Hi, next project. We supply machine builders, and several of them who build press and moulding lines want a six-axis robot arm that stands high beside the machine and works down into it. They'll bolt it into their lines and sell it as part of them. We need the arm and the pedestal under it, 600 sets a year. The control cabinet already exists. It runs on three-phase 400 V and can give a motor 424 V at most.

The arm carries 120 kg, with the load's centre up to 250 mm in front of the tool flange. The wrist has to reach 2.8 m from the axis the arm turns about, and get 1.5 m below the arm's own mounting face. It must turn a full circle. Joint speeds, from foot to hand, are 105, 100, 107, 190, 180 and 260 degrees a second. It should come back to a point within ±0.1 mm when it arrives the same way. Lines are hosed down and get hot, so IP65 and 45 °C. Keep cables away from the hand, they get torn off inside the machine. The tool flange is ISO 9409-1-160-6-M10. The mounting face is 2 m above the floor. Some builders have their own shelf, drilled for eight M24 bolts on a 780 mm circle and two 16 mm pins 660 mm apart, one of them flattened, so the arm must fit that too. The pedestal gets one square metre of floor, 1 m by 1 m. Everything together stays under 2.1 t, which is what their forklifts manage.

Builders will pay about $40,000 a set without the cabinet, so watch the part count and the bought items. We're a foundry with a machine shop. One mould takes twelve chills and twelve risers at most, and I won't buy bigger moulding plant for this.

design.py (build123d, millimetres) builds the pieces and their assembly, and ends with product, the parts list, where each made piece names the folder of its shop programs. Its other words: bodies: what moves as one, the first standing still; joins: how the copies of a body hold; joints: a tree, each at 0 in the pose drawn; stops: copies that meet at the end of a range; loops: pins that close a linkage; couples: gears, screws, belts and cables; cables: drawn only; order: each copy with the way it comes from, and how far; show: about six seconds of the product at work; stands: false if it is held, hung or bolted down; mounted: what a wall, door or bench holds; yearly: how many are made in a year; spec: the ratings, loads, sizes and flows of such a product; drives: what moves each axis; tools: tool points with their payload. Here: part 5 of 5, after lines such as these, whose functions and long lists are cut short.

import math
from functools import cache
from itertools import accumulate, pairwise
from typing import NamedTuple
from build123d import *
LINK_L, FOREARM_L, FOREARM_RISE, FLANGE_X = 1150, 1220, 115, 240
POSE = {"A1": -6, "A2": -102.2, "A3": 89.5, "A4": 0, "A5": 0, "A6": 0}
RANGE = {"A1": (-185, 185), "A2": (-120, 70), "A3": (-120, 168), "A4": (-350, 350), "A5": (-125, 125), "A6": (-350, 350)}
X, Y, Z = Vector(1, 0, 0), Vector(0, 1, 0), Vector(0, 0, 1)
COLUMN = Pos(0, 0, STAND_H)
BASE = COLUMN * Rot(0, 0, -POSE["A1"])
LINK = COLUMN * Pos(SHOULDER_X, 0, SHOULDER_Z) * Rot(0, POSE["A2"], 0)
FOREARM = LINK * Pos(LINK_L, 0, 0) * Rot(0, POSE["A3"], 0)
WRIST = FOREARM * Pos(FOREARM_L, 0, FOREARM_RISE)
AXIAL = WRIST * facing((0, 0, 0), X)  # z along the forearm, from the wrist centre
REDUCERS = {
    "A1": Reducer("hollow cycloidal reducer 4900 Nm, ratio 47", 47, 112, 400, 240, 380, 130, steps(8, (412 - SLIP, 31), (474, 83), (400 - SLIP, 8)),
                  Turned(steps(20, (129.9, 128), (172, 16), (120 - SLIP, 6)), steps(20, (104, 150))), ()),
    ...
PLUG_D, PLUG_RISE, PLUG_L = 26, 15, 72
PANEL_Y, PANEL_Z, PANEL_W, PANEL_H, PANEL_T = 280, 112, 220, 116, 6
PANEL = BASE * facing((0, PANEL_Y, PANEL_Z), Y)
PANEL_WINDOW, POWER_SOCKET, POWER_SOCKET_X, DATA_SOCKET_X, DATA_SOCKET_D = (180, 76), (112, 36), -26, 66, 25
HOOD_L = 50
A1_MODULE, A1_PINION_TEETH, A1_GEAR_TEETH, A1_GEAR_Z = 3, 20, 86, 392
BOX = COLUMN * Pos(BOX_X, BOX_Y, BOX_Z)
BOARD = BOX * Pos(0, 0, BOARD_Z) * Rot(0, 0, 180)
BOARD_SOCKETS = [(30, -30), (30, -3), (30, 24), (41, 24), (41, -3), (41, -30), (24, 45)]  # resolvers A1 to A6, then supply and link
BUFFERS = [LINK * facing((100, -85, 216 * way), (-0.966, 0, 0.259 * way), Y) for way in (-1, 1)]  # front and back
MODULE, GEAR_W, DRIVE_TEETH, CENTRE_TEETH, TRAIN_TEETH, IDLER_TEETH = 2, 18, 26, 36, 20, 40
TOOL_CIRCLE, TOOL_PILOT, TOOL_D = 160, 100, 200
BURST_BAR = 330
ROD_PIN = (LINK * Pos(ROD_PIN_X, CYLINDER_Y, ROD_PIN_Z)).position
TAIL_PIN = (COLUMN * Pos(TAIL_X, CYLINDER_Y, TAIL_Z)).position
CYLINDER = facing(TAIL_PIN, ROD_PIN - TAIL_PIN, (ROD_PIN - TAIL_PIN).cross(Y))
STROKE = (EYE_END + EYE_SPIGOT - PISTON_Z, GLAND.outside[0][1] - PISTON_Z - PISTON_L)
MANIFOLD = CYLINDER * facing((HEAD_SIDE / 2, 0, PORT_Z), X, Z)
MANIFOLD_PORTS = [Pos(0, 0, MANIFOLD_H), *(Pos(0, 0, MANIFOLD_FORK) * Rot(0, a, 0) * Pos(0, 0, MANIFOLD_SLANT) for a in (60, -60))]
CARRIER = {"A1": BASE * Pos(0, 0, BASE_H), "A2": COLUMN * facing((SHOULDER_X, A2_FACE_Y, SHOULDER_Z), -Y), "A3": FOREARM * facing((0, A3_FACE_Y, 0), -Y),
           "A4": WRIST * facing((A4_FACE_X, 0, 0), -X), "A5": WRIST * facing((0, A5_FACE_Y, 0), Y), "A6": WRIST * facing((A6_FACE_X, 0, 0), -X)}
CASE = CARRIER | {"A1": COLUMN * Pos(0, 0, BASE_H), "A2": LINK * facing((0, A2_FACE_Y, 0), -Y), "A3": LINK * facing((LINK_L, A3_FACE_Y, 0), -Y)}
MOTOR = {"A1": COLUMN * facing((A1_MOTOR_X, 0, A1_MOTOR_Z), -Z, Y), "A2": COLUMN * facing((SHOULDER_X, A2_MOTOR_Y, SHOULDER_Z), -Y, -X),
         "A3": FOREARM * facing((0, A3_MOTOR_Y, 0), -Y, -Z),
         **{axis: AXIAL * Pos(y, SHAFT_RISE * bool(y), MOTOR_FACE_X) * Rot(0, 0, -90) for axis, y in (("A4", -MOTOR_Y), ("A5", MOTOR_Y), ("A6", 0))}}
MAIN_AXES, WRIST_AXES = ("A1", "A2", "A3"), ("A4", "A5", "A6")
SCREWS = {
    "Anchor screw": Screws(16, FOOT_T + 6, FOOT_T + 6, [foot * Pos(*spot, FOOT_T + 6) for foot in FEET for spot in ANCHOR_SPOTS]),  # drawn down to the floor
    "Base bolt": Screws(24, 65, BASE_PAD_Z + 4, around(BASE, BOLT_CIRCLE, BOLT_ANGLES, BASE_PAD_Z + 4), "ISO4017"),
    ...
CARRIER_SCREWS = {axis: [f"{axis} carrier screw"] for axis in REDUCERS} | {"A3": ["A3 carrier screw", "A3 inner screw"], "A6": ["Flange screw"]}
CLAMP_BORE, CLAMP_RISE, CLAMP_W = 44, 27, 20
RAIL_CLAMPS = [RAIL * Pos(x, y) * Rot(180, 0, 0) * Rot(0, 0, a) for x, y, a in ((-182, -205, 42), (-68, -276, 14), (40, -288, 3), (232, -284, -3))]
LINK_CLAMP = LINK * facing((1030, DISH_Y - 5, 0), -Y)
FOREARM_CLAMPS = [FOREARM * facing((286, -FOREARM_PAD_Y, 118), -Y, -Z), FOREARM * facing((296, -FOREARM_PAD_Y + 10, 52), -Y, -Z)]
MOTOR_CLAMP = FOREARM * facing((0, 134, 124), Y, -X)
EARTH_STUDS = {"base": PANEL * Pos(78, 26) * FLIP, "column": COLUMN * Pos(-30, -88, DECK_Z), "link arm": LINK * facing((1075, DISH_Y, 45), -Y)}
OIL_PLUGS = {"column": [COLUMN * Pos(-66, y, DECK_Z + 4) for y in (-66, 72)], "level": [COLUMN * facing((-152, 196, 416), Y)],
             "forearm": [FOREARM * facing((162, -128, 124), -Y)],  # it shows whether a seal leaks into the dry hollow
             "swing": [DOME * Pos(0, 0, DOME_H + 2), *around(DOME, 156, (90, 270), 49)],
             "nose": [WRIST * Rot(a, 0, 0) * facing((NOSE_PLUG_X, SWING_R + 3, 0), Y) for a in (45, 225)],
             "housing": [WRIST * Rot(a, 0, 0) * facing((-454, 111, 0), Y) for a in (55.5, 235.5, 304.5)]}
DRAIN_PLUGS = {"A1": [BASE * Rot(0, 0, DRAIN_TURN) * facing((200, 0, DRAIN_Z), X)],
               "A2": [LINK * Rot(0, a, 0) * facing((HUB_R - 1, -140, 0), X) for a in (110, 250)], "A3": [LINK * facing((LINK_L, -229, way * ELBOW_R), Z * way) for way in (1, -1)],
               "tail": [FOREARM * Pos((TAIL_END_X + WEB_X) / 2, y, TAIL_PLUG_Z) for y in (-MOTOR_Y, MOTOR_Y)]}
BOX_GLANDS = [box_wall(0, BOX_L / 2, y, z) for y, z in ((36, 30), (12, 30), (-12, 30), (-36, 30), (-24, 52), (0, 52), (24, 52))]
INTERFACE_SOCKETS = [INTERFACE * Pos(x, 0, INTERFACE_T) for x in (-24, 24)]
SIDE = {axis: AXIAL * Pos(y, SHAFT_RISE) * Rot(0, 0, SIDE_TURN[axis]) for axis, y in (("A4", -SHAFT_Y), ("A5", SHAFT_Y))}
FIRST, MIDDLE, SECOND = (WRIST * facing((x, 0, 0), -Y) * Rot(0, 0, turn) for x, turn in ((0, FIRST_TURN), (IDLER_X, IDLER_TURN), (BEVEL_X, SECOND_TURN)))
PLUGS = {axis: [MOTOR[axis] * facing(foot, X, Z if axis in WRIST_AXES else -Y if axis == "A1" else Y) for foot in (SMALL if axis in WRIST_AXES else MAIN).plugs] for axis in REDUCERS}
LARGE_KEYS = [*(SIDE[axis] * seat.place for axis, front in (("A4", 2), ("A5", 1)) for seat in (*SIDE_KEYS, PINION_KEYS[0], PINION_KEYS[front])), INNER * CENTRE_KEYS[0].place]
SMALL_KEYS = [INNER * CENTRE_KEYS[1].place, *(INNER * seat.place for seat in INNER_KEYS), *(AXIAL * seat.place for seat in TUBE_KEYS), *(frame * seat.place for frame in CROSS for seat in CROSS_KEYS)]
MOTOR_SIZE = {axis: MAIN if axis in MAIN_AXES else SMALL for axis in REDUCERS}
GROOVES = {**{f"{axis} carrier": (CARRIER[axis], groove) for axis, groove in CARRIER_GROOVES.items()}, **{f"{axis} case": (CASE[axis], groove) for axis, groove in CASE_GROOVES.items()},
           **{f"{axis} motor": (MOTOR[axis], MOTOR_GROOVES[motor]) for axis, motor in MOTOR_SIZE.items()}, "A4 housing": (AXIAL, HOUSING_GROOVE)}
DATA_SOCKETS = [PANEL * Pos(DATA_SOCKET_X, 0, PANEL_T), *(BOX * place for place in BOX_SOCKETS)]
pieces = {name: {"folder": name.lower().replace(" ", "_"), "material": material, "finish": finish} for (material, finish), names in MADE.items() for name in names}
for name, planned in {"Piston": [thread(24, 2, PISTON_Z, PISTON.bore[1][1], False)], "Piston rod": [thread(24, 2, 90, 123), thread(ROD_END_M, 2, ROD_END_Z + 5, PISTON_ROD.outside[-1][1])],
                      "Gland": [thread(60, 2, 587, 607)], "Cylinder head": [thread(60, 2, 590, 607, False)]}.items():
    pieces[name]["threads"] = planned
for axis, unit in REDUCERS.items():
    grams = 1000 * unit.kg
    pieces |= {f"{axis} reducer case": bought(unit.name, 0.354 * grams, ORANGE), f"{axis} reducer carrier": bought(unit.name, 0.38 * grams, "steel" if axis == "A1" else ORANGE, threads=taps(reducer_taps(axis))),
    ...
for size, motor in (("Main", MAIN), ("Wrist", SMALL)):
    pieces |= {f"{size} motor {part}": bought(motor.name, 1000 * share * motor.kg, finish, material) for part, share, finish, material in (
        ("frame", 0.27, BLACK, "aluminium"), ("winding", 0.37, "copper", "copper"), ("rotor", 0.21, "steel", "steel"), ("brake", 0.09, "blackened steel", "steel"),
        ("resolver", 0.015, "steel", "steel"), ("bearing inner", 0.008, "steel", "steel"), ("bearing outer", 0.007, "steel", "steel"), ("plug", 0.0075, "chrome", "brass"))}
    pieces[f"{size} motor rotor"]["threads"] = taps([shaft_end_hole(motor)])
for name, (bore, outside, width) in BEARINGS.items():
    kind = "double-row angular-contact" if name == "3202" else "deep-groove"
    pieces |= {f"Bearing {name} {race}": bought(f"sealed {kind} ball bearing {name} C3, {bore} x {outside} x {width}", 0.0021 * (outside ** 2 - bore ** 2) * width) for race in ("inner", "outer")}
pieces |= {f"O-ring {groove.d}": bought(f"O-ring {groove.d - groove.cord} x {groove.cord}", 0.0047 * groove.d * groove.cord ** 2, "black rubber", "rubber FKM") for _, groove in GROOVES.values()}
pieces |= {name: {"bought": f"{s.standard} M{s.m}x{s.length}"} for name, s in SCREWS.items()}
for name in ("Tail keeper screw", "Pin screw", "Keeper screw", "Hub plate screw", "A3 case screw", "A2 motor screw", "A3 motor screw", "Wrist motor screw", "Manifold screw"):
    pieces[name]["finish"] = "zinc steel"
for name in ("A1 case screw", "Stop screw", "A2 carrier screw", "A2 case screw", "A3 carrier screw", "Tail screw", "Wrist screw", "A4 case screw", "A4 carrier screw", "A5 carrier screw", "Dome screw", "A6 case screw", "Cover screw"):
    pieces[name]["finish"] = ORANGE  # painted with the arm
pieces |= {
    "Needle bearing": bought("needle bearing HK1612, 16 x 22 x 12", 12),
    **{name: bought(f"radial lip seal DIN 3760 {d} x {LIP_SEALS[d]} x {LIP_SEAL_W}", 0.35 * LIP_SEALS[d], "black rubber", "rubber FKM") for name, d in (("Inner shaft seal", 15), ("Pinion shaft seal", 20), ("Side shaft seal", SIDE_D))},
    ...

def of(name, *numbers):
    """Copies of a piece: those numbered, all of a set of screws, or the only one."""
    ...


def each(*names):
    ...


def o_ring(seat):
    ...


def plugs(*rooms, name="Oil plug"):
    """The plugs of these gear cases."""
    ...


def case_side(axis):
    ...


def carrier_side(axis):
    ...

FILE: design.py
def motor_copies(axis, singles, pairs):
    size, k = "Main" if axis in MAIN_AXES else "Wrist", (int(axis[1]) - 1) % 3 + 1
    return [*(f"{size} motor {part}-{k}" for part in singles), *(f"{size} motor {part}-{n}" for part in pairs for n in (2 * k - 1, 2 * k))]


def stator(axis):
    return motor_copies(axis, ("frame", "winding", "brake", "resolver"), ("bearing outer", "plug"))


def rotor(axis):
    return motor_copies(axis, ("rotor",), ("bearing inner",))


def feed(axis):
    return of(f"{axis} reducer input gear")


A3_WASHERS = of("A3 washer", *range(1, len(each(*CARRIER_SCREWS["A3"])) + 1))
bodies = {
    "base": ["Base frame-1", *carrier_side("A1")],
    "column": [*each("Rotating column", "Stop finger", "Harness rail", "Converter box", "Box lid", "Converter board", "Guard tube seal", "Tail pin", "Tail keeper", "Tail bearing inner",
                     "A1 case screw", "Stop screw", "A1 motor screw", "A2 motor screw", "A2 carrier screw", "Tail screw", "Tail keeper screw", "Rail screw", "Box screw", "Board screw", "Lid screw"),
               *case_side("A1"), *carrier_side("A2"), *stator("A1"), *stator("A2"), *plugs("column", "level"), *of("Harness strap", 1, 2, 3), "Harness clamp-3",
               *of("Data socket", 2, 3), "Lid gasket-1", "Earth stud-2", *of("Sealing washer", 1, 2), *of("Cable gland", *range(1, len(BOX_GLANDS) + 1))],
    "A1 centre gear": [*feed("A1"), *each("A1 gear", "A1 gear screw")],
    "A1 rotor": [*rotor("A1"), *each("A1 pinion", "A1 pinion washer", "A1 pinion screw")],
    "A2 rotor": [*rotor("A2"), *feed("A2")],
    "link arm": [*each("Link arm", "Hub plate", "Rod pin", "Pin keeper", "Harness clamp", "A2 case screw", "A3 case screw", "Pin screw", "Keeper screw", "Buffer screw", "Hub plate screw"),
                 *of("Buffer", 1, 2), *of("Buffer washer", 1, 2), "Earth stud-3", *plugs("A2", "A3", name="Drain plug"), *case_side("A2"), *case_side("A3")],
    "cylinder": [*each("Cylinder eye", "Cylinder barrel", "Cylinder head", "Gland", "Manifold", "Manifold screw", "Gauge", "Gauge dial", "Gauge needle", "Bursting disc", "Bellows", "Rear bellows clip",
                       "Rod seal", "Rod wiper", "Port seal", "Gland seal", "Tail bearing outer", "Test valve", "Breather"), *of("Accumulator", 1, 2, 3), *of("Valve cap", 1, 2)],
    "piston rod": each("Piston", "Piston rod", "Piston seal", "Piston bore seal", "Rod end", "Bellows cuff", "Front bellows clip"),
    "forearm": [*each("Forearm", "Motor plate", "Interface plate", "Wrist housing", "Bearing shield", "A3 carrier screw", "A3 motor screw", "Wrist motor screw", "Plate screw", "Wrist screw", "A4 case screw", "Interface screw"),
                *carrier_side("A3"), *case_side("A4"), *stator("A3"), *stator("A4"), *stator("A5"), *stator("A6"), *of("Bearing 6003 outer", 1, 2, 3, 4), *plugs("housing"), *plugs("tail", name="Drain plug"),
                *of("Harness clamp", 2, 4), "Harness strap-4", *each("Check plug", "A3 inner screw", "Inner shaft seal", "Bore circlip"), "Bearing 6002 outer-5", *A3_WASHERS, *o_ring("A4 housing"),
                *(copy for name in ("Interface post", "Plate dowel", "Housing dowel", "Bearing 6004 outer", "Pinion shaft seal", "Side shaft seal") for copy in of(name, 1, 2))],
    "A3 rotor": [*rotor("A3"), *feed("A3")],
    "A4 rotor": [*rotor("A4"), "Motor pinion-1", "Motor pinion washer-1", "Motor pinion screw-1"],
    "A4 shaft": [*each("Side shaft", "Pinion shaft", "Gear spacer", "Bearing 6004 inner"), "Motor coupling-2", *of("Drive gear", 1, 2), *of("Large key", 1, 2, 3, 4), *of("Bearing 6003 inner", 1, 2)],
    "A4 input": [*feed("A4"), "A4 gear-1"],
    "A5 rotor": [*rotor("A5"), "Motor pinion-2", "Motor pinion washer-2", "Motor pinion screw-2"],
    "A5 shaft": ["Side shaft-2", "Pinion shaft-2", "Bearing 6004 inner-2", "Motor coupling-3", *of("Drive gear", 3, 4), *of("Large key", 5, 6, 7, 8), *of("Bearing 6003 inner", 3, 4)],
    "neck": [*each("Wrist neck", "Sealing cap", "Bearing cartridge", "Bearing 6910 inner", "A4 carrier screw", "A5 carrier screw"), *carrier_side("A4"), *carrier_side("A5"),
             *of("Bearing 6007 outer", 1, 2), *of("Bearing 6002 outer", 1, 2)],
    "A5 tube": ["Tube shaft-1", "A5 gear-1", "Large mitre gear-1", *of("Small key", 4, 5), "Needle bearing-1", *of("Bearing 6007 inner", 1, 2)],
    "A5 input": [*feed("A5"), "Large mitre gear-2"],
    "A6 rotor": [*rotor("A6"), *each("Motor coupling", "Centre shaft", "Wrist coupling", "Inner shaft", "Small mitre gear"), "Large key-9", *of("Small key", 1, 2, 3), "Mitre shim-3", "Circlip-4", "Bearing 6002 inner-5"],
    "first cross shaft": ["Cross shaft-1", "Small mitre gear-2", "Train gear-1", *each("Mitre shim", "Train gear shim", "Circlip"), *of("Small key", 6, 7), *of("Bearing 6002 inner", 1, 2)],
    "swing": [*each("Swing housing", "Gear dome", "Side cover", "Cover gasket", "Cheek seal", "Idler pin", "Bearing 6910 outer", "Dome screw", "Cover screw", "A6 case screw"), "Bearing cartridge-2", "Bearing 3202 inner-1", "Circlip-3",
              *case_side("A5"), *case_side("A6"), *of("Bearing 6002 outer", 3, 4), "Cheek dowel-1", *plugs("swing", "nose")],
    "idler": ["Idler gear-1", "Bearing 3202 outer-1"],
    "second cross shaft": ["Cross shaft-2", "Small mitre gear-3", "Train gear-2", "Mitre shim-2", "Train gear shim-2", "Circlip-2", *of("Small key", 8, 9), *of("Bearing 6002 inner", 3, 4)],
    "A6 input": [*feed("A6"), "Small mitre gear-4"],
    "flange": [*each("Tool flange", "Flange screw", "Flange cap"), *carrier_side("A6")],
}
for seat in (seat for seat in GROOVES if seat != "A4 housing"):
    axis, part = seat.split()
    host = stator(axis)[0] if part == "motor" else f"{axis} reducer {part}-1"
    next(copies for copies in bodies.values() if host in copies).extend(o_ring(seat))


def way(frame, local=Z):
    return (frame * Pos(local)).position - frame.position


AHEAD = way(AXIAL)


def hinge(name, on, moves, frame, axis):
    limits = {"range": [round(end - POSE[name], 1) for end in RANGE[name]]} if name in RANGE else {}
    return {"name": name, "type": "hinge", "on": on, "moves": moves, "at": frame.position, "axis": axis, **limits}


# The ranges are the robot's own. With the arm hanging down or folded back, the controller's workspace keeps the wrist off the pedestal and the column.
joints = [
    hinge("A1", "base", "column", COLUMN, Z), hinge("A2", "column", "link arm", LINK, Y), hinge("A3", "link arm", "forearm", FOREARM, Y),
    hinge("A4", "forearm", "neck", WRIST, AHEAD), hinge("A5", "neck", "swing", WRIST, Y), hinge("A6", "swing", "flange", CARRIER["A6"], AHEAD),
    hinge("cylinder", "column", "cylinder", CYLINDER, Y) | {"range": [-15, 17]},
    {"name": "piston rod", "type": "slide", "on": "cylinder", "moves": "piston rod", "at": TAIL_PIN, "axis": way(CYLINDER), "range": list(STROKE)},
    *(hinge(name, on, name, frame, axis) for name, on, frame, axis in (
        ("A1 centre gear", "column", CASE["A1"], Z), ("A1 rotor", "column", MOTOR["A1"], Z), ("A2 rotor", "column", MOTOR["A2"], Y), ("A3 rotor", "forearm", MOTOR["A3"], Y),
        ("A4 input", "forearm", CARRIER["A4"], AHEAD), ("A4 shaft", "forearm", SIDE["A4"], AHEAD), ("A4 rotor", "forearm", MOTOR["A4"], AHEAD),
        ("A5 input", "neck", CARRIER["A5"], Y), ("A5 tube", "neck", WRIST, AHEAD), ("A5 shaft", "forearm", SIDE["A5"], AHEAD), ("A5 rotor", "forearm", MOTOR["A5"], AHEAD),
        ("A6 input", "swing", CARRIER["A6"], AHEAD), ("second cross shaft", "swing", SECOND, Y), ("idler", "swing", MIDDLE, Y), ("first cross shaft", "neck", FIRST, Y), ("A6 rotor", "neck", WRIST, AHEAD))),
]
# The wrist is a differential: the controller also turns the A5 and A6 motors with A4, and the A6 motor with A5. Each train is listed for its own axis
couples = [
    *({"follows": follows, "drive": axis, "ratio": sign * REDUCERS[axis].ratio, "between": [*feed(axis), f"{axis} reducer {other}-1"], "unit": True} for follows, axis, sign, other in (
        ("A1 centre gear", "A1", -1, "carrier"), ("A2 rotor", "A2", -1, "case"), ("A3 rotor", "A3", 1, "case"), ("A4 input", "A4", 1, "carrier"), ("A5 input", "A5", -1, "case"), ("A6 input", "A6", 1, "carrier"))),
    *({"follows": follows, "drive": drive, "ratio": ratio, "between": between} for follows, drive, ratio, *between in (
        ("A1 rotor", "A1 centre gear", -A1_GEAR_TEETH / A1_PINION_TEETH, "A1 pinion-1", "A1 gear-1"),
        ("A4 shaft", "A4 input", -CENTRE_TEETH / DRIVE_TEETH, "Drive gear-2", "A4 gear-1"), ("A4 rotor", "A4 shaft", -1, "Motor pinion-1", "Drive gear-1"),
        ("A5 tube", "A5 input", 1, "Large mitre gear-1", "Large mitre gear-2"),
        ("A5 shaft", "A5 tube", -CENTRE_TEETH / DRIVE_TEETH, "Drive gear-4", "A5 gear-1"), ("A5 rotor", "A5 shaft", -1, "Motor pinion-2", "Drive gear-3"),
        ("second cross shaft", "A6 input", 1, "Small mitre gear-3", "Small mitre gear-4"), ("idler", "second cross shaft", -TRAIN_TEETH / IDLER_TEETH, "Idler gear-1", "Train gear-2"),
        ("first cross shaft", "idler", -IDLER_TEETH / TRAIN_TEETH, "Train gear-1", "Idler gear-1"), ("A6 rotor", "first cross shaft", -1, "Small mitre gear-1", "Small mitre gear-2"))),
]
WELDS = [("Pedestal shell-1", "Pedestal shell-2"), *((f"Foot-{foot}", f"Pedestal shell-{shell}") for foot, shell in ((1, 1), (2, 1), (2, 2), (3, 2), (4, 1), (4, 2))),
         *((other, f"Pedestal shell-{shell}") for other in ("Pedestal rib-1", "Pedestal rib-2", "Top plate-1") for shell in (1, 2)),
         ("Cylinder eye-1", "Cylinder barrel-1"), ("Cylinder head-1", "Cylinder barrel-1")]  # MIG
# Keys carry the torque of the pressed gears and couplings. Hubs, cartridges, idler and guard tube go together with retaining compound.
PRESSED = {
    "Top plate-1": each("Locating pin", "Sword pin"), "Forearm-1": [*of("Plate dowel", 1, 2), *of("Side shaft seal", 1, 2)], "A6 reducer carrier-1": ["Flange cap-1"], "Base frame-1": ["Guard tube-1"], "Rotating column-1": ["Guard tube seal-1"],
    "Centre shaft-1": each("Motor coupling", "Wrist coupling"),
    "Side shaft-1": ["Drive gear-1", "Bearing 6003 inner-1", "Motor coupling-2"], "Side shaft-2": ["Drive gear-3", "Bearing 6003 inner-3", "Motor coupling-3"],
    "Pinion shaft-1": ["Drive gear-2", "Bearing 6003 inner-2", "Bearing 6004 inner-1"], "Pinion shaft-2": ["Drive gear-4", "Bearing 6003 inner-4", "Bearing 6004 inner-2"],
    "Wrist housing-1": ["Inner shaft seal-1", *of("Pinion shaft seal", 1, 2), *of("Housing dowel", 1, 2)],
    "A4 reducer input gear-1": ["A4 gear-1"], "A5 reducer input gear-1": ["Large mitre gear-2"], "A6 reducer input gear-1": ["Small mitre gear-4"], "Inner shaft-1": ["Small mitre gear-1", "Bearing 6002 inner-5"],
    "Tube shaft-1": ["A5 gear-1", "Large mitre gear-1", "Needle bearing-1", *of("Bearing 6007 inner", 1, 2)],
    "Wrist neck-1": ["Sealing cap-1", *of("Bearing 6007 outer", 1, 2)], "Swing housing-1": ["Bearing cartridge-2", "Idler pin-1", "Cheek seal-1"], "A5 reducer case-1": ["Cheek dowel-1"],
    "Bearing cartridge-1": ["Wrist neck-1", "Bearing 6910 inner-1"],
    "Cross shaft-1": ["Small mitre gear-2", "Train gear-1", *of("Bearing 6002 inner", 1, 2)], "Cross shaft-2": ["Small mitre gear-3", "Train gear-2", *of("Bearing 6002 inner", 3, 4)],
    "Idler pin-1": ["Bearing 3202 inner-1"], "Idler gear-1": ["Bearing 3202 outer-1"], "Cylinder eye-1": ["Tail bearing outer-1"], "Gland-1": ["Bellows-1"], "Piston rod-1": ["Bellows cuff-1"],
    "Test valve-1": ["Valve cap-1"], "Breather-1": ["Valve cap-2"],
}
joins = [*([*pair, "weld"] for pair in WELDS), *([part, host, "press"] for host, parts in PRESSED.items() for part in parts),
         ["Rear bellows clip-1", "Bellows-1", "clamp"], ["Front bellows clip-1", "Bellows cuff-1", "clamp"],
         ["Gauge dial-1", "Gauge-1", "glue"], ["Gauge needle-1", "Gauge dial-1", "glue"]]  # the gauge comes whole, with its dial and needle behind a window


# ---------------------------------------------------------------- order of assembly
def put(copies, toward=None, travel=0):
    return {"put": copies.split(", ") if isinstance(copies, str) else copies, **({"from": toward, "travel": travel} if toward else {})}


def screw_in(name, then=None, out=160):
    """A set of screws along their axes; `then` is the axis that they come in toward from the side, where the straight way is shut."""
    group = SCREWS[name]
    if not then:
        return [put(of(name), way(group.places[0]), group.length + 10)]
    outward = [(place.position - then.position) - way(then) * (place.position - then.position).dot(way(then)) for place in group.places]
    return [{"put": [copy], "path": [way(place) * (group.length + 4), aside.normalized() * out]} for copy, place, aside in zip(of(name), group.places, outward)]


def fit(name, places, travel=40, first=1):
    return [put(of(name, first + k), way(place), travel) for k, place in enumerate(places)]


def group(name, *steps):
    return {"group": name, "steps": list(steps)}


def bearing(size, k):
    return [f"Bearing {size} inner-{k}", f"Bearing {size} outer-{k}"]


def key(size, k):
    return put(of(f"{size} key", k), way((LARGE_KEYS if size == "Large" else SMALL_KEYS)[k - 1]), 30)


def slip_in(copy, place, along):
    """A key that comes along its shaft, and then drops into its seat."""
    return {"put": [copy], "path": [way(place) * 7, along * 40]}


def reducer(axis):
    return case_side(axis) + carrier_side(axis) + feed(axis)


def seal(seat):
    frame, groove = GROOVES[seat]
    return put(o_ring(seat), way(frame) * groove.way, 80)


def gearing(axis, *more):
    """A reducer with its O-rings greased into their grooves."""
    return group(f"{axis} gearing", put(reducer(axis)), *(seal(seat) for seat in (f"{axis} carrier", f"{axis} case") if seat in GROOVES), *more)


def servo(axis, *more):
    return group(f"{axis} motor", put(stator(axis) + rotor(axis)), seal(f"{axis} motor"), *more)


def cartridge(k):
    return group(f"cartridge {k}", put(f"Bearing cartridge-{k}"), put(f"Cross shaft-{k}", -Y, 100), put(bearing("6002", 2 * k - 1), Y, 40), put(bearing("6002", 2 * k), -Y, 40),
                 *([put(bearing("6910", 1), Y, 70)] if k == 1 else []), put(f"Mitre shim-{k}", Y, 30), put(f"Train gear shim-{k}", -Y, 30),
                 key("Small", 4 + 2 * k), key("Small", 5 + 2 * k), put(f"Small mitre gear-{k + 1}", Y, 30), put(f"Train gear-{k}", -Y, 30), put(f"Circlip-{k}", -Y, 10))


BARREL_WAY = way(CYLINDER)
order = [
    put(of("Foot", 1, 2, 3, 4)),
    group("shell", put("Pedestal shell-1"), put(of("Pedestal rib", 1, 2), way(BASE, -Y), 800), put("Pedestal shell-2", way(BASE, -Y), 800)),
    put("@shell", Z, 100), put("Top plate-1", Z, 100), put(each("Locating pin", "Sword pin"), Z, 40), put(of("Anchor washer", *range(1, 17)), Z, 20), *screw_in("Anchor screw"),
    group("panel", put("Connector panel-1"), put("Earth stud-1", -way(PANEL), 20)),
    group("base", put("Base frame-1"), put("Guard tube-1", Z, 60), put("Drain plug-1", way(DRAIN_PLUGS["A1"][0]), 180), put("@panel", way(PANEL), 100), put(of("Panel screw"), way(PANEL), 100),
          put("Power socket-1, Data socket-1", way(PANEL), 100), put(of("Socket screw"), way(PANEL), 100)),
    gearing("A1", put("A1 gear-1", Z, 40), *screw_in("A1 gear screw")), gearing("A2"), gearing("A3"), servo("A2"), servo("A3"),
    group("turret", put("Rotating column-1"), put("@A1 gearing", -Z, 120), *screw_in("A1 case screw"), put("Stop finger-1", -Z, 60), *screw_in("Stop screw"), put("@base", -Z, 260),
          put(of("A1 carrier screw"), -Z, 260), put("Guard tube seal-1", Z, 320), put([*plugs("column"), "Earth stud-2"], Z, 320), put(plugs("level"), Y, 200)),

    put("@turret", Z, 60), *({"put": [copy], "path": [Z * 20, way(place, X) * 600]} for copy, place in zip(of("Base washer", *range(1, 9)), SCREWS["Base bolt"].places)), *screw_in("Base bolt", then=BASE, out=600),
    servo("A1", put("A1 pinion-1", -Z, 70), put("A1 pinion washer-1", -Z, 20), *screw_in("A1 pinion screw")), put("@A1 motor", Z, 360), put(of("A1 motor screw"), Z, 360),
    group("link arm", put("Link arm-1"), *fit("Drain plug", DRAIN_PLUGS["A2"] + DRAIN_PLUGS["A3"], first=2), *fit("Buffer", BUFFERS), *fit("Buffer washer", BUFFERS, 30), *fit("Buffer screw", BUFFERS, 35),
          put("Hub plate-1", -Y, 20) | {"path": [-Y * 10, way(LINK, -X) * 260]},
          put(of("Hub plate screw"), -Y, 160), put("Harness clamp-1, Earth stud-3", -Y, 140), put("@A2 gearing", Y, 120), *screw_in("A2 case screw"), put("@A3 gearing", Y, 120), *screw_in("A3 case screw")),
    put("@link arm", -Y, 400), put(of("A2 carrier screw"), Y, 220), put("@A2 motor", Y, 220), put(of("A2 motor screw"), Y, 320),
    put("Forearm-1", Y, 220), put(A3_WASHERS, Y, 260), put(each("A3 carrier screw", "A3 inner screw"), Y, 260), put("@A3 motor", Y, 260), put(of("A3 motor screw"), Y, 320),
    group("tube", put("Tube shaft-1"), put("Needle bearing-1", AHEAD, 30), put(bearing("6007", 2), AHEAD, 60), key("Small", 5), put("Large mitre gear-1", AHEAD, 50),
          put("Inner shaft-1", -AHEAD, 480), put("Mitre shim-3", AHEAD, 30), slip_in("Small key-3", SMALL_KEYS[2], AHEAD), put("Small mitre gear-1", AHEAD, 30)),
    gearing("A4"), gearing("A5", put("Large mitre gear-2", -Y, 50), put("Cheek dowel-1", -Y, 50)), gearing("A6", put("Small mitre gear-4", -AHEAD, 30), put("Flange cap-1", AHEAD, 20)),
    cartridge(1), cartridge(2), group("idler", put("Idler gear-1"), put(bearing("3202", 1), Y, 30)),
    group("A4 pinion", put("Pinion shaft-1"), put("Gear spacer-1", AHEAD, 70), key("Large", 4), put("Drive gear-2", AHEAD, 50), put(bearing("6003", 2), AHEAD, 20), put(bearing("6004", 1), -AHEAD, 60)),
    group("A5 pinion", put("Pinion shaft-2"), key("Large", 8), put("Drive gear-4", AHEAD, 70), put(bearing("6003", 4), AHEAD, 20), put(bearing("6004", 2), -AHEAD, 60)),
    *(group(f"{axis} shaft", put(f"Side shaft-{k}"), key("Large", 4 * k - 3), key("Large", 4 * k - 2), put(f"Motor coupling-{k + 1}", AHEAD, 50)) for k, axis in enumerate(SIDE, 1)),
    group("centre shaft", put("Centre shaft-1"), key("Large", 9), key("Small", 1), put("Motor coupling-1", -AHEAD, 50), put("Wrist coupling-1", AHEAD, 50)),
    group("housing", put("Wrist housing-1"), put(of("Housing dowel", 1, 2), AHEAD, 20), seal("A4 housing")),
    group("swing housing", put("Swing housing-1"), put("Cheek seal-1", -Y, 60)),
    # The neck's nose stays open, to back up the tube and the inner shaft, until their gears and bearings are on.
    group("wrist", put("Wrist neck-1"), put("@tube", AHEAD, 620), put(bearing("6007", 1), -AHEAD, 230), put("@A4 gearing", -AHEAD, 240), *screw_in("A4 carrier screw", then=AXIAL),
          put("Bearing shield-1", -AHEAD, 150), put("A4 gear-1", -AHEAD, 110), put("@A4 pinion", -AHEAD, 130), key("Small", 4), put("A5 gear-1", -AHEAD, 90), put("@A5 pinion", -AHEAD, 130),
          put("@housing", -AHEAD, 120), *screw_in("A4 case screw", then=AXIAL), put(bearing("6002", 5), -AHEAD, 70), put("Circlip-4, Bore circlip-1", -AHEAD, 60),
          put(["Inner shaft seal-1", *of("Pinion shaft seal", 1, 2)], -AHEAD, 60),
          *(slip_in(copy, place, -AHEAD) for copy, place in (("Small key-2", SMALL_KEYS[1]), ("Large key-3", LARGE_KEYS[2]), ("Large key-7", LARGE_KEYS[6]))),
          put("Sealing cap-1", AHEAD, 60), put("@swing housing", AHEAD, 240), put("@A5 gearing", Y, 120), put(of("A5 carrier screw"), -Y, 180), put("Gear dome-1", Y, 60), *screw_in("Dome screw"), put(plugs("swing"), Y, 30),
          put("@cartridge 1", -Y, 110), put("@cartridge 2", -Y, 110), put("Idler pin-1", -Y, 60), put("@idler", -Y, 40), put("Circlip-3", -Y, 20), put("Cover gasket-1", -Y, 30), put("Side cover-1", -Y, 30), *screw_in("Cover screw"),
          put("@A6 gearing", AHEAD, 80), *screw_in("A6 case screw"), put("Tool flange-1", AHEAD, 40), *screw_in("Flange screw"),
          *(put([copy], way(place), 80) for copy, place in zip(plugs("nose", "housing"), OIL_PLUGS["nose"] + OIL_PLUGS["housing"]))),
    put("@wrist", AHEAD, 100), *screw_in("Wrist screw", then=AXIAL), *(put(f"@{name} shaft", -AHEAD, 900) for name in ("A4", "A5", "centre")),
    put(of("Side shaft seal", 1, 2), -AHEAD, 70), put(of("Drive gear", 1, 3), -AHEAD, 60),
    put(bearing("6003", 1), -AHEAD, 30), put(bearing("6003", 3), -AHEAD, 30), put(of("Plate dowel", 1, 2), -AHEAD, 20), put("Motor plate-1", -AHEAD, 60), *screw_in("Plate screw"),
    servo("A6"), *(servo(axis, put(f"Motor pinion-{k}", AHEAD, 50), put(f"Motor pinion washer-{k}", AHEAD, 20), put(f"Motor pinion screw-{k}", AHEAD, 30)) for k, axis in enumerate(SIDE, 1)),
    put("@A4 motor", -AHEAD, 80), put("@A5 motor", -AHEAD, 80), put("@A6 motor", -AHEAD, 300), put(of("Wrist motor screw"), -AHEAD, 280),
    put("Interface plate-1", Y, 40), *screw_in("Interface screw"), put([*of("Interface post", 1, 2), "Harness clamp-4"], Y, 40), put("Harness clamp-2, Harness strap-4, Check plug-1", -Y, 30), put(plugs("tail", name="Drain plug"), way(FOREARM), 30),
    group("rod", put("Piston rod-1"), {"put": ["Piston bore seal-1"], "in_place": "opened"}, put("Piston-1", -BARREL_WAY, 60), {"put": ["Piston seal-1"], "in_place": "opened"}),
    group("gland", put("Gland-1"), {"put": ["Rod seal-1", "Rod wiper-1", "Gland seal-1"], "in_place": "opened"}),
    group("counterbalance", put("Cylinder barrel-1"), put("Cylinder head-1", BARREL_WAY, 100), put("Cylinder eye-1", -BARREL_WAY, 30), put("Tail bearing inner-1, Tail bearing outer-1", -Y, 70),
          put("@rod", BARREL_WAY, 560), put("@gland", BARREL_WAY, 260), put("Bellows-1, Bellows cuff-1", BARREL_WAY, 200), put("Rear bellows clip-1", BARREL_WAY, 200), put("Front bellows clip-1", BARREL_WAY, 60),
          put("Rod end-1", BARREL_WAY, 50), put("Port seal-1", way(MANIFOLD), 20), put("Manifold-1", way(MANIFOLD), 30), *screw_in("Manifold screw"),
          put("Test valve-1", -Y, 40), put("Breather-1", way(MANIFOLD), 40), put("Valve cap-1", -Y, 40), put("Valve cap-2", way(MANIFOLD), 40), put("Gauge-1, Gauge dial-1, Gauge needle-1", -Y, 40), put("Bursting disc-1", Y, 40)),
    put("Tail pin-1", -Y, 30), put(of("Tail screw"), Y, 240),
    put("@counterbalance", -Y, 400) | {"turn": {"at": TAIL_PIN, "axis": Y, "angle": 9}}, put("Tail keeper-1", -Y, 30), *screw_in("Tail keeper screw"),
    *({"put": of("Accumulator", k + 1), "path": [way(MANIFOLD * port) * 14, Z * 100, -Y * 450]} for k, port in reversed(list(enumerate(MANIFOLD_PORTS)))),
    put("Rod pin-1", -Y, 170), put("Pin keeper-1", -Y, 60), put(of("Pin screw") + of("Keeper screw"), -Y, 70),
    group("rail", put("Harness rail-1"), put([*of("Harness strap", 1, 2, 3), "Harness clamp-3"], -Z, 30)), put("@rail", -Y, 200), *screw_in("Rail screw", then=COLUMN),
    put("Converter box-1", Z, 30), put(of("Sealing washer", 1, 2), Z, 120), put(of("Box screw"), Z, 120), *fit("Cable gland", [BOX * place for place in BOX_GLANDS], 20), *fit("Data socket", DATA_SOCKETS[1:], first=2),
    put("Converter board-1", Z, 100), put(of("Board screw"), Z, 100), put("Lid gasket-1", Z, 30), put("Box lid-1", Z, 30), *screw_in("Lid screw"),
]


# ---------------------------------------------------------------- harness
def route(body, frame, *points):
    return [(body, (frame * Pos(*point)).position) for point in points]


def clamped(body, places):
    return [spot for place in places for spot in route(body, place, (-CLAMP_W, 0, CLAMP_RISE), (CLAMP_W, 0, CLAMP_RISE))]


def plugged(body, axis, k):
    return route(body, PLUGS[axis][k], (PLUG_L + 36, 0, PLUG_RISE), (PLUG_L, 0, PLUG_RISE))


def from_socket(k):
    return route("base", PANEL, *((POWER_SOCKET_X - 45 + 15 * k, 0, PANEL_T - HOOD_L + z) for z in (3, -40)))


def to_stud(body):
    return route(body, EARTH_STUDS[body], (0, 0, 40), (0, 0, 16))


def from_board(k):
    """Up from a socket of the converter board, out by its gland, and down into the column."""
    (x, y), upper = BOARD_SOCKETS[k], k > 3
    return [*route("column", BOARD, (x, y, 7), (x - 8, y, 28), (x - 32, (y - BOX_GLANDS[k].position.Y) / 2, 34 + 12 * upper)),
            *route("column", BOX * BOX_GLANDS[k], (0, 0, -24), (0, 0, -9), (0, 0, 19), (0, 0, 21), (-9, 0, 41 + 12 * upper), (-44, 0, 52 + 12 * upper))]


def cable(d, start, bundle, offset, end, finish="#26282c rubber"):
    """One cable: its own start, its place in a bundle that it shares, and its own end."""
    spots, across, shifted = [*start, *bundle, *end], Y, []
    ways = lambda run: [((b - a).normalized() * bool(k) + (c - b).normalized()).normalized() if 0 < k < len(run) - 1 else (c - a).normalized()
                        for k, (a, b, c) in enumerate(zip([run[0], *run], run, [*run[1:], run[-1]]))]
    for (body, point), along in zip(bundle[::-1], ways([point for _, point in bundle])[::-1] if bundle else []):
        across = (across - along * across.dot(along)).normalized()
        shifted.insert(0, (body, point + across * offset[0] + along.cross(across) * offset[1]))
    spots = [*start, *shifted, *end]
    return {"d": d, "finish": finish, "through": [[body, point, along] for (body, point), along in zip(spots, ways([point for _, point in spots]))]}


RISER = [*route("base", BASE, (0, 130, 100), (0, 36, 116), (0, 0, 178), (0, 0, 250)), *route("column", COLUMN, (0, 0, 470))]
LOOP = route("column", COLUMN, (0, 0, 650), (-14, 4, 712), (-50, 4, 734), (-84, -4, 700), (-96, -18, 610))
A2_SLACK = [(400, -282, 65), (620, -290, -65), (820, -288, 40)]  # the harness lies in a wave in the link arm's hollow, which A2 draws out
ARM = [*route("column", COLUMN, (-130, -44, 548), (-216, -70, 498), (-268, -70, 442), (-284, -98, 400), (-256, -154, 387)), *clamped("column", RAIL_CLAMPS[:1]),
       *route("column", COLUMN, (-142, -258, 383)), *clamped("column", RAIL_CLAMPS[1:]),
       *route("column", COLUMN, (380, -298, 402)), *route("link arm", LINK, (-84, -306, 196), (-22, -292, 84), (70, -274, 14), (240, -272, 0), *A2_SLACK, (940, -282, 6)), *clamped("link arm", [LINK_CLAMP]),
       *route("link arm", LINK, (1140, -322, -40)), *route("forearm", FOREARM, (150, -336, 90), (230, -236, 154), (278, -152, 164)), *clamped("forearm", FOREARM_CLAMPS),
       *route("forearm", FOREARM, (292, -96, -8), (278, 0, -28), (246, 110, -10))]
OVER_MOTOR = [*route("forearm", FOREARM, (170, 166, 20), (100, 164, 92)), *clamped("forearm", [MOTOR_CLAMP]), *route("forearm", FOREARM, (-100, 166, 92), (-160, 150, 44))]
# Supply, all from the cabinet through the base's sockets:
#   each motor: three phases from its servo amplifier, 600 V link, 20 A rated and 50 A peak for 3 s on A1 to A3 (4 x 4 mm2, which that peak warms by 3 K), 6 A and 18 A on A4 to A6 (4 x 1.5 mm2), by the motor socket and its own cable;
#   each brake: 24 V, 1.2 A, from the cabinet's brake output, by a pair in that motor's cable; the stop circuit in the cabinet takes away both torque and brake voltage;
#   converter board: 24 V, 0.4 A, and the serial link, by the data socket and data cable; it feeds and reads each resolver and winding sensor by that motor's resolver cable;
#   the box's two service sockets, for the mastering gauge and an added axis: the same 24 V and link, by a short lead each;
#   earth: in each motor cable, and by green and yellow wires from the motor socket to studs on the panel, the column, the forearm and the link arm.
TO_A2 = route("column", COLUMN, (40, 10, 590), (60, 110, 560), (150, 170, 520), (330, 170, 490), (450, 170, 478), (530, 170, 478), (578, 180, 474))
EARTH = "#b6cc3c rubber"
POWER_LAY = {"A1": (-22, 18), "A2": (22, 18), "A3": (0, 7), "A4": (-10, -1), "A5": (10, -1), "A6": (0, -9)}
SIGNAL_LAY = {"A3": (-11, 9), "A4": (11, 9), "A5": (-10, -11), "A6": (10, -11)}
cables = [
    cable(13, from_socket(0), RISER, POWER_LAY["A1"], [*route("column", COLUMN, (-10, 20, 590), (-10, 80, 640)), *plugged("column", "A1", 0)]),
    cable(13, from_socket(1), RISER, POWER_LAY["A2"], [*TO_A2, *route("column", COLUMN, (604, 236, 416)), *plugged("column", "A2", 0)]),
    cable(13, from_socket(2), RISER + LOOP + ARM, POWER_LAY["A3"], [*route("forearm", FOREARM, (186, 146, -86)), *plugged("forearm", "A3", 0)]),
    *(cable(11, from_socket(3 + k), RISER + LOOP + ARM + OVER_MOTOR, POWER_LAY[axis], plugged("forearm", axis, 0)) for k, axis in enumerate(WRIST_AXES)),
    cable(7, from_board(0), [], (), [*route("column", COLUMN, (-110, 60, 590), (-56, 70, 670)), *plugged("column", "A1", 1)]),
    cable(7, from_board(1), TO_A2, (0, 10.5), [*route("column", COLUMN, (594, 268, 400)), *plugged("column", "A2", 1)]),
    cable(7, from_board(2), ARM, SIGNAL_LAY["A3"], [*route("forearm", FOREARM, (190, 176, -88)), *plugged("forearm", "A3", 1)]),
    *(cable(7, from_board(3 + k), ARM + OVER_MOTOR, SIGNAL_LAY[axis], plugged("forearm", axis, 1)) for k, axis in enumerate(WRIST_AXES)),
    cable(7, route("base", PANEL, (DATA_SOCKET_X, 0, -4), (DATA_SOCKET_X, 0, -60)), RISER + LOOP[:1], (0, -26), [*route("column", COLUMN, (-30, 34, 706), (-70, 40, 660), (-92, 34, 580)), *from_board(6)[::-1]]),
    *(cable(4, route("column", socket, (0, 0, -6), (0, 0, -20)), [], (), route("column", BOARD * Pos(*BOARD_SOCKETS[-1]), (aside, -56, 62), (aside, -14, 58), (aside, 0, 34), (aside, 0, 7)))
      for socket, aside in zip(DATA_SOCKETS[1:], (4, -4))),
    cable(5, from_socket(6), RISER + LOOP + ARM + OVER_MOTOR[:1], (0, 17), route("forearm", INTERFACE_SOCKETS[0], (0, 0, 62), (0, 0, 32)), EARTH),
    cable(5, route("base", PANEL, (POWER_SOCKET_X + 45, 10, PANEL_T - HOOD_L + 3), (POWER_SOCKET_X + 45, 10, -62), (52, 20, -76)), [], (), to_stud("base"), EARTH),
    cable(5, to_stud("base")[::-1], RISER, (-22, -14), [*route("column", COLUMN, (-20, -20, 520), (-26, -56, 530)), *to_stud("column")], EARTH),
    cable(5, [*to_stud("link arm")[::-1], *route("link arm", LINK, (1110, -304, 20))], ARM[-11:] + OVER_MOTOR[:1], (-12, 19), route("forearm", INTERFACE_SOCKETS[1], (0, 0, 62), (0, 0, 32)), EARTH),
]

# "rated" is what a drive holds for good. Top speed is short-time duty: a main motor keeps up 13 N m there, and gives the rest out of its peak.
EFFICIENCY = 0.8
GEARING = {"A1": A1_GEAR_TEETH / A1_PINION_TEETH, "A4": CENTRE_TEETH / DRIVE_TEETH, "A5": CENTRE_TEETH / DRIVE_TEETH}
SPEED = {"A1": 105, "A2": 100, "A3": 107, "A4": 190, "A5": 180, "A6": 260}
drives = [{"joint": axis, "by": [stator(axis)[0], rotor(axis)[0]], "speed": SPEED[axis], "brake": True, **({"with": "A4"} if axis in ("A5", "A6") else {}),
           **{word: min(round(torque * unit.ratio * GEARING.get(axis, 1) * EFFICIENCY, -1), most) for word, torque, most in zip(
               ("rated", "peak"), MOTOR_SIZE[axis].torque, (4400, 11000) if axis == "A3" else (7000, 17000))}} for axis, unit in REDUCERS.items()]

product = {
    "name": "Shelf-mounted six-axis industrial robot on a pedestal",
    "yearly": 600,
    "pieces": pieces,
    "bodies": bodies,
    "joins": joins,
    "joints": joints,
    # A2's range keeps the piston 7 mm and more off both.
    "stops": [{"joint": "piston rod", "at": STROKE[0], "between": ["Piston-1", "Cylinder eye-1"]}, {"joint": "piston rod", "at": STROKE[1], "between": ["Piston-1", "Gland-1"]}],
    "loops": [{"between": ["piston rod", "link arm"], "at": ROD_PIN, "axis": Y}],
    "couples": couples,
    "drives": drives,
    "tools": [{"on": "Tool flange-1", "at": (WRIST * Pos(FLANGE_X, 0, 0)).position, "payload_kg": 120}],
    "cables": cables,
    "order": order,
    "show": [{"move": {"A1": -35, "A2": 100, "A3": -15, "A5": 25}, "seconds": 1.8}, {"move": {"A2": 45, "A3": -20, "A5": 75, "A6": 90}, "seconds": 1.1},
             {"move": {"A1": 80, "A2": 65, "A3": -10, "A4": 180, "A5": 45, "A6": -180}, "seconds": 1.8}, {"move": dict.fromkeys(RANGE, 0), "seconds": 1.6}],
    "stands": False,
    "mounted": [*of("Foot", 1, 2, 3, 4), *of("Anchor screw")],
    # estimates: 1250 kg of robot and 620 kg of pedestal
    "spec": {"grams": 1870000, "volts": 400, "ip": 65, "mates": [["Tool flange-1", f"PCD {TOOL_CIRCLE}"]], "loads": [{"in": "Cylinder barrel-1", "bar": BURST_BAR}]},
}
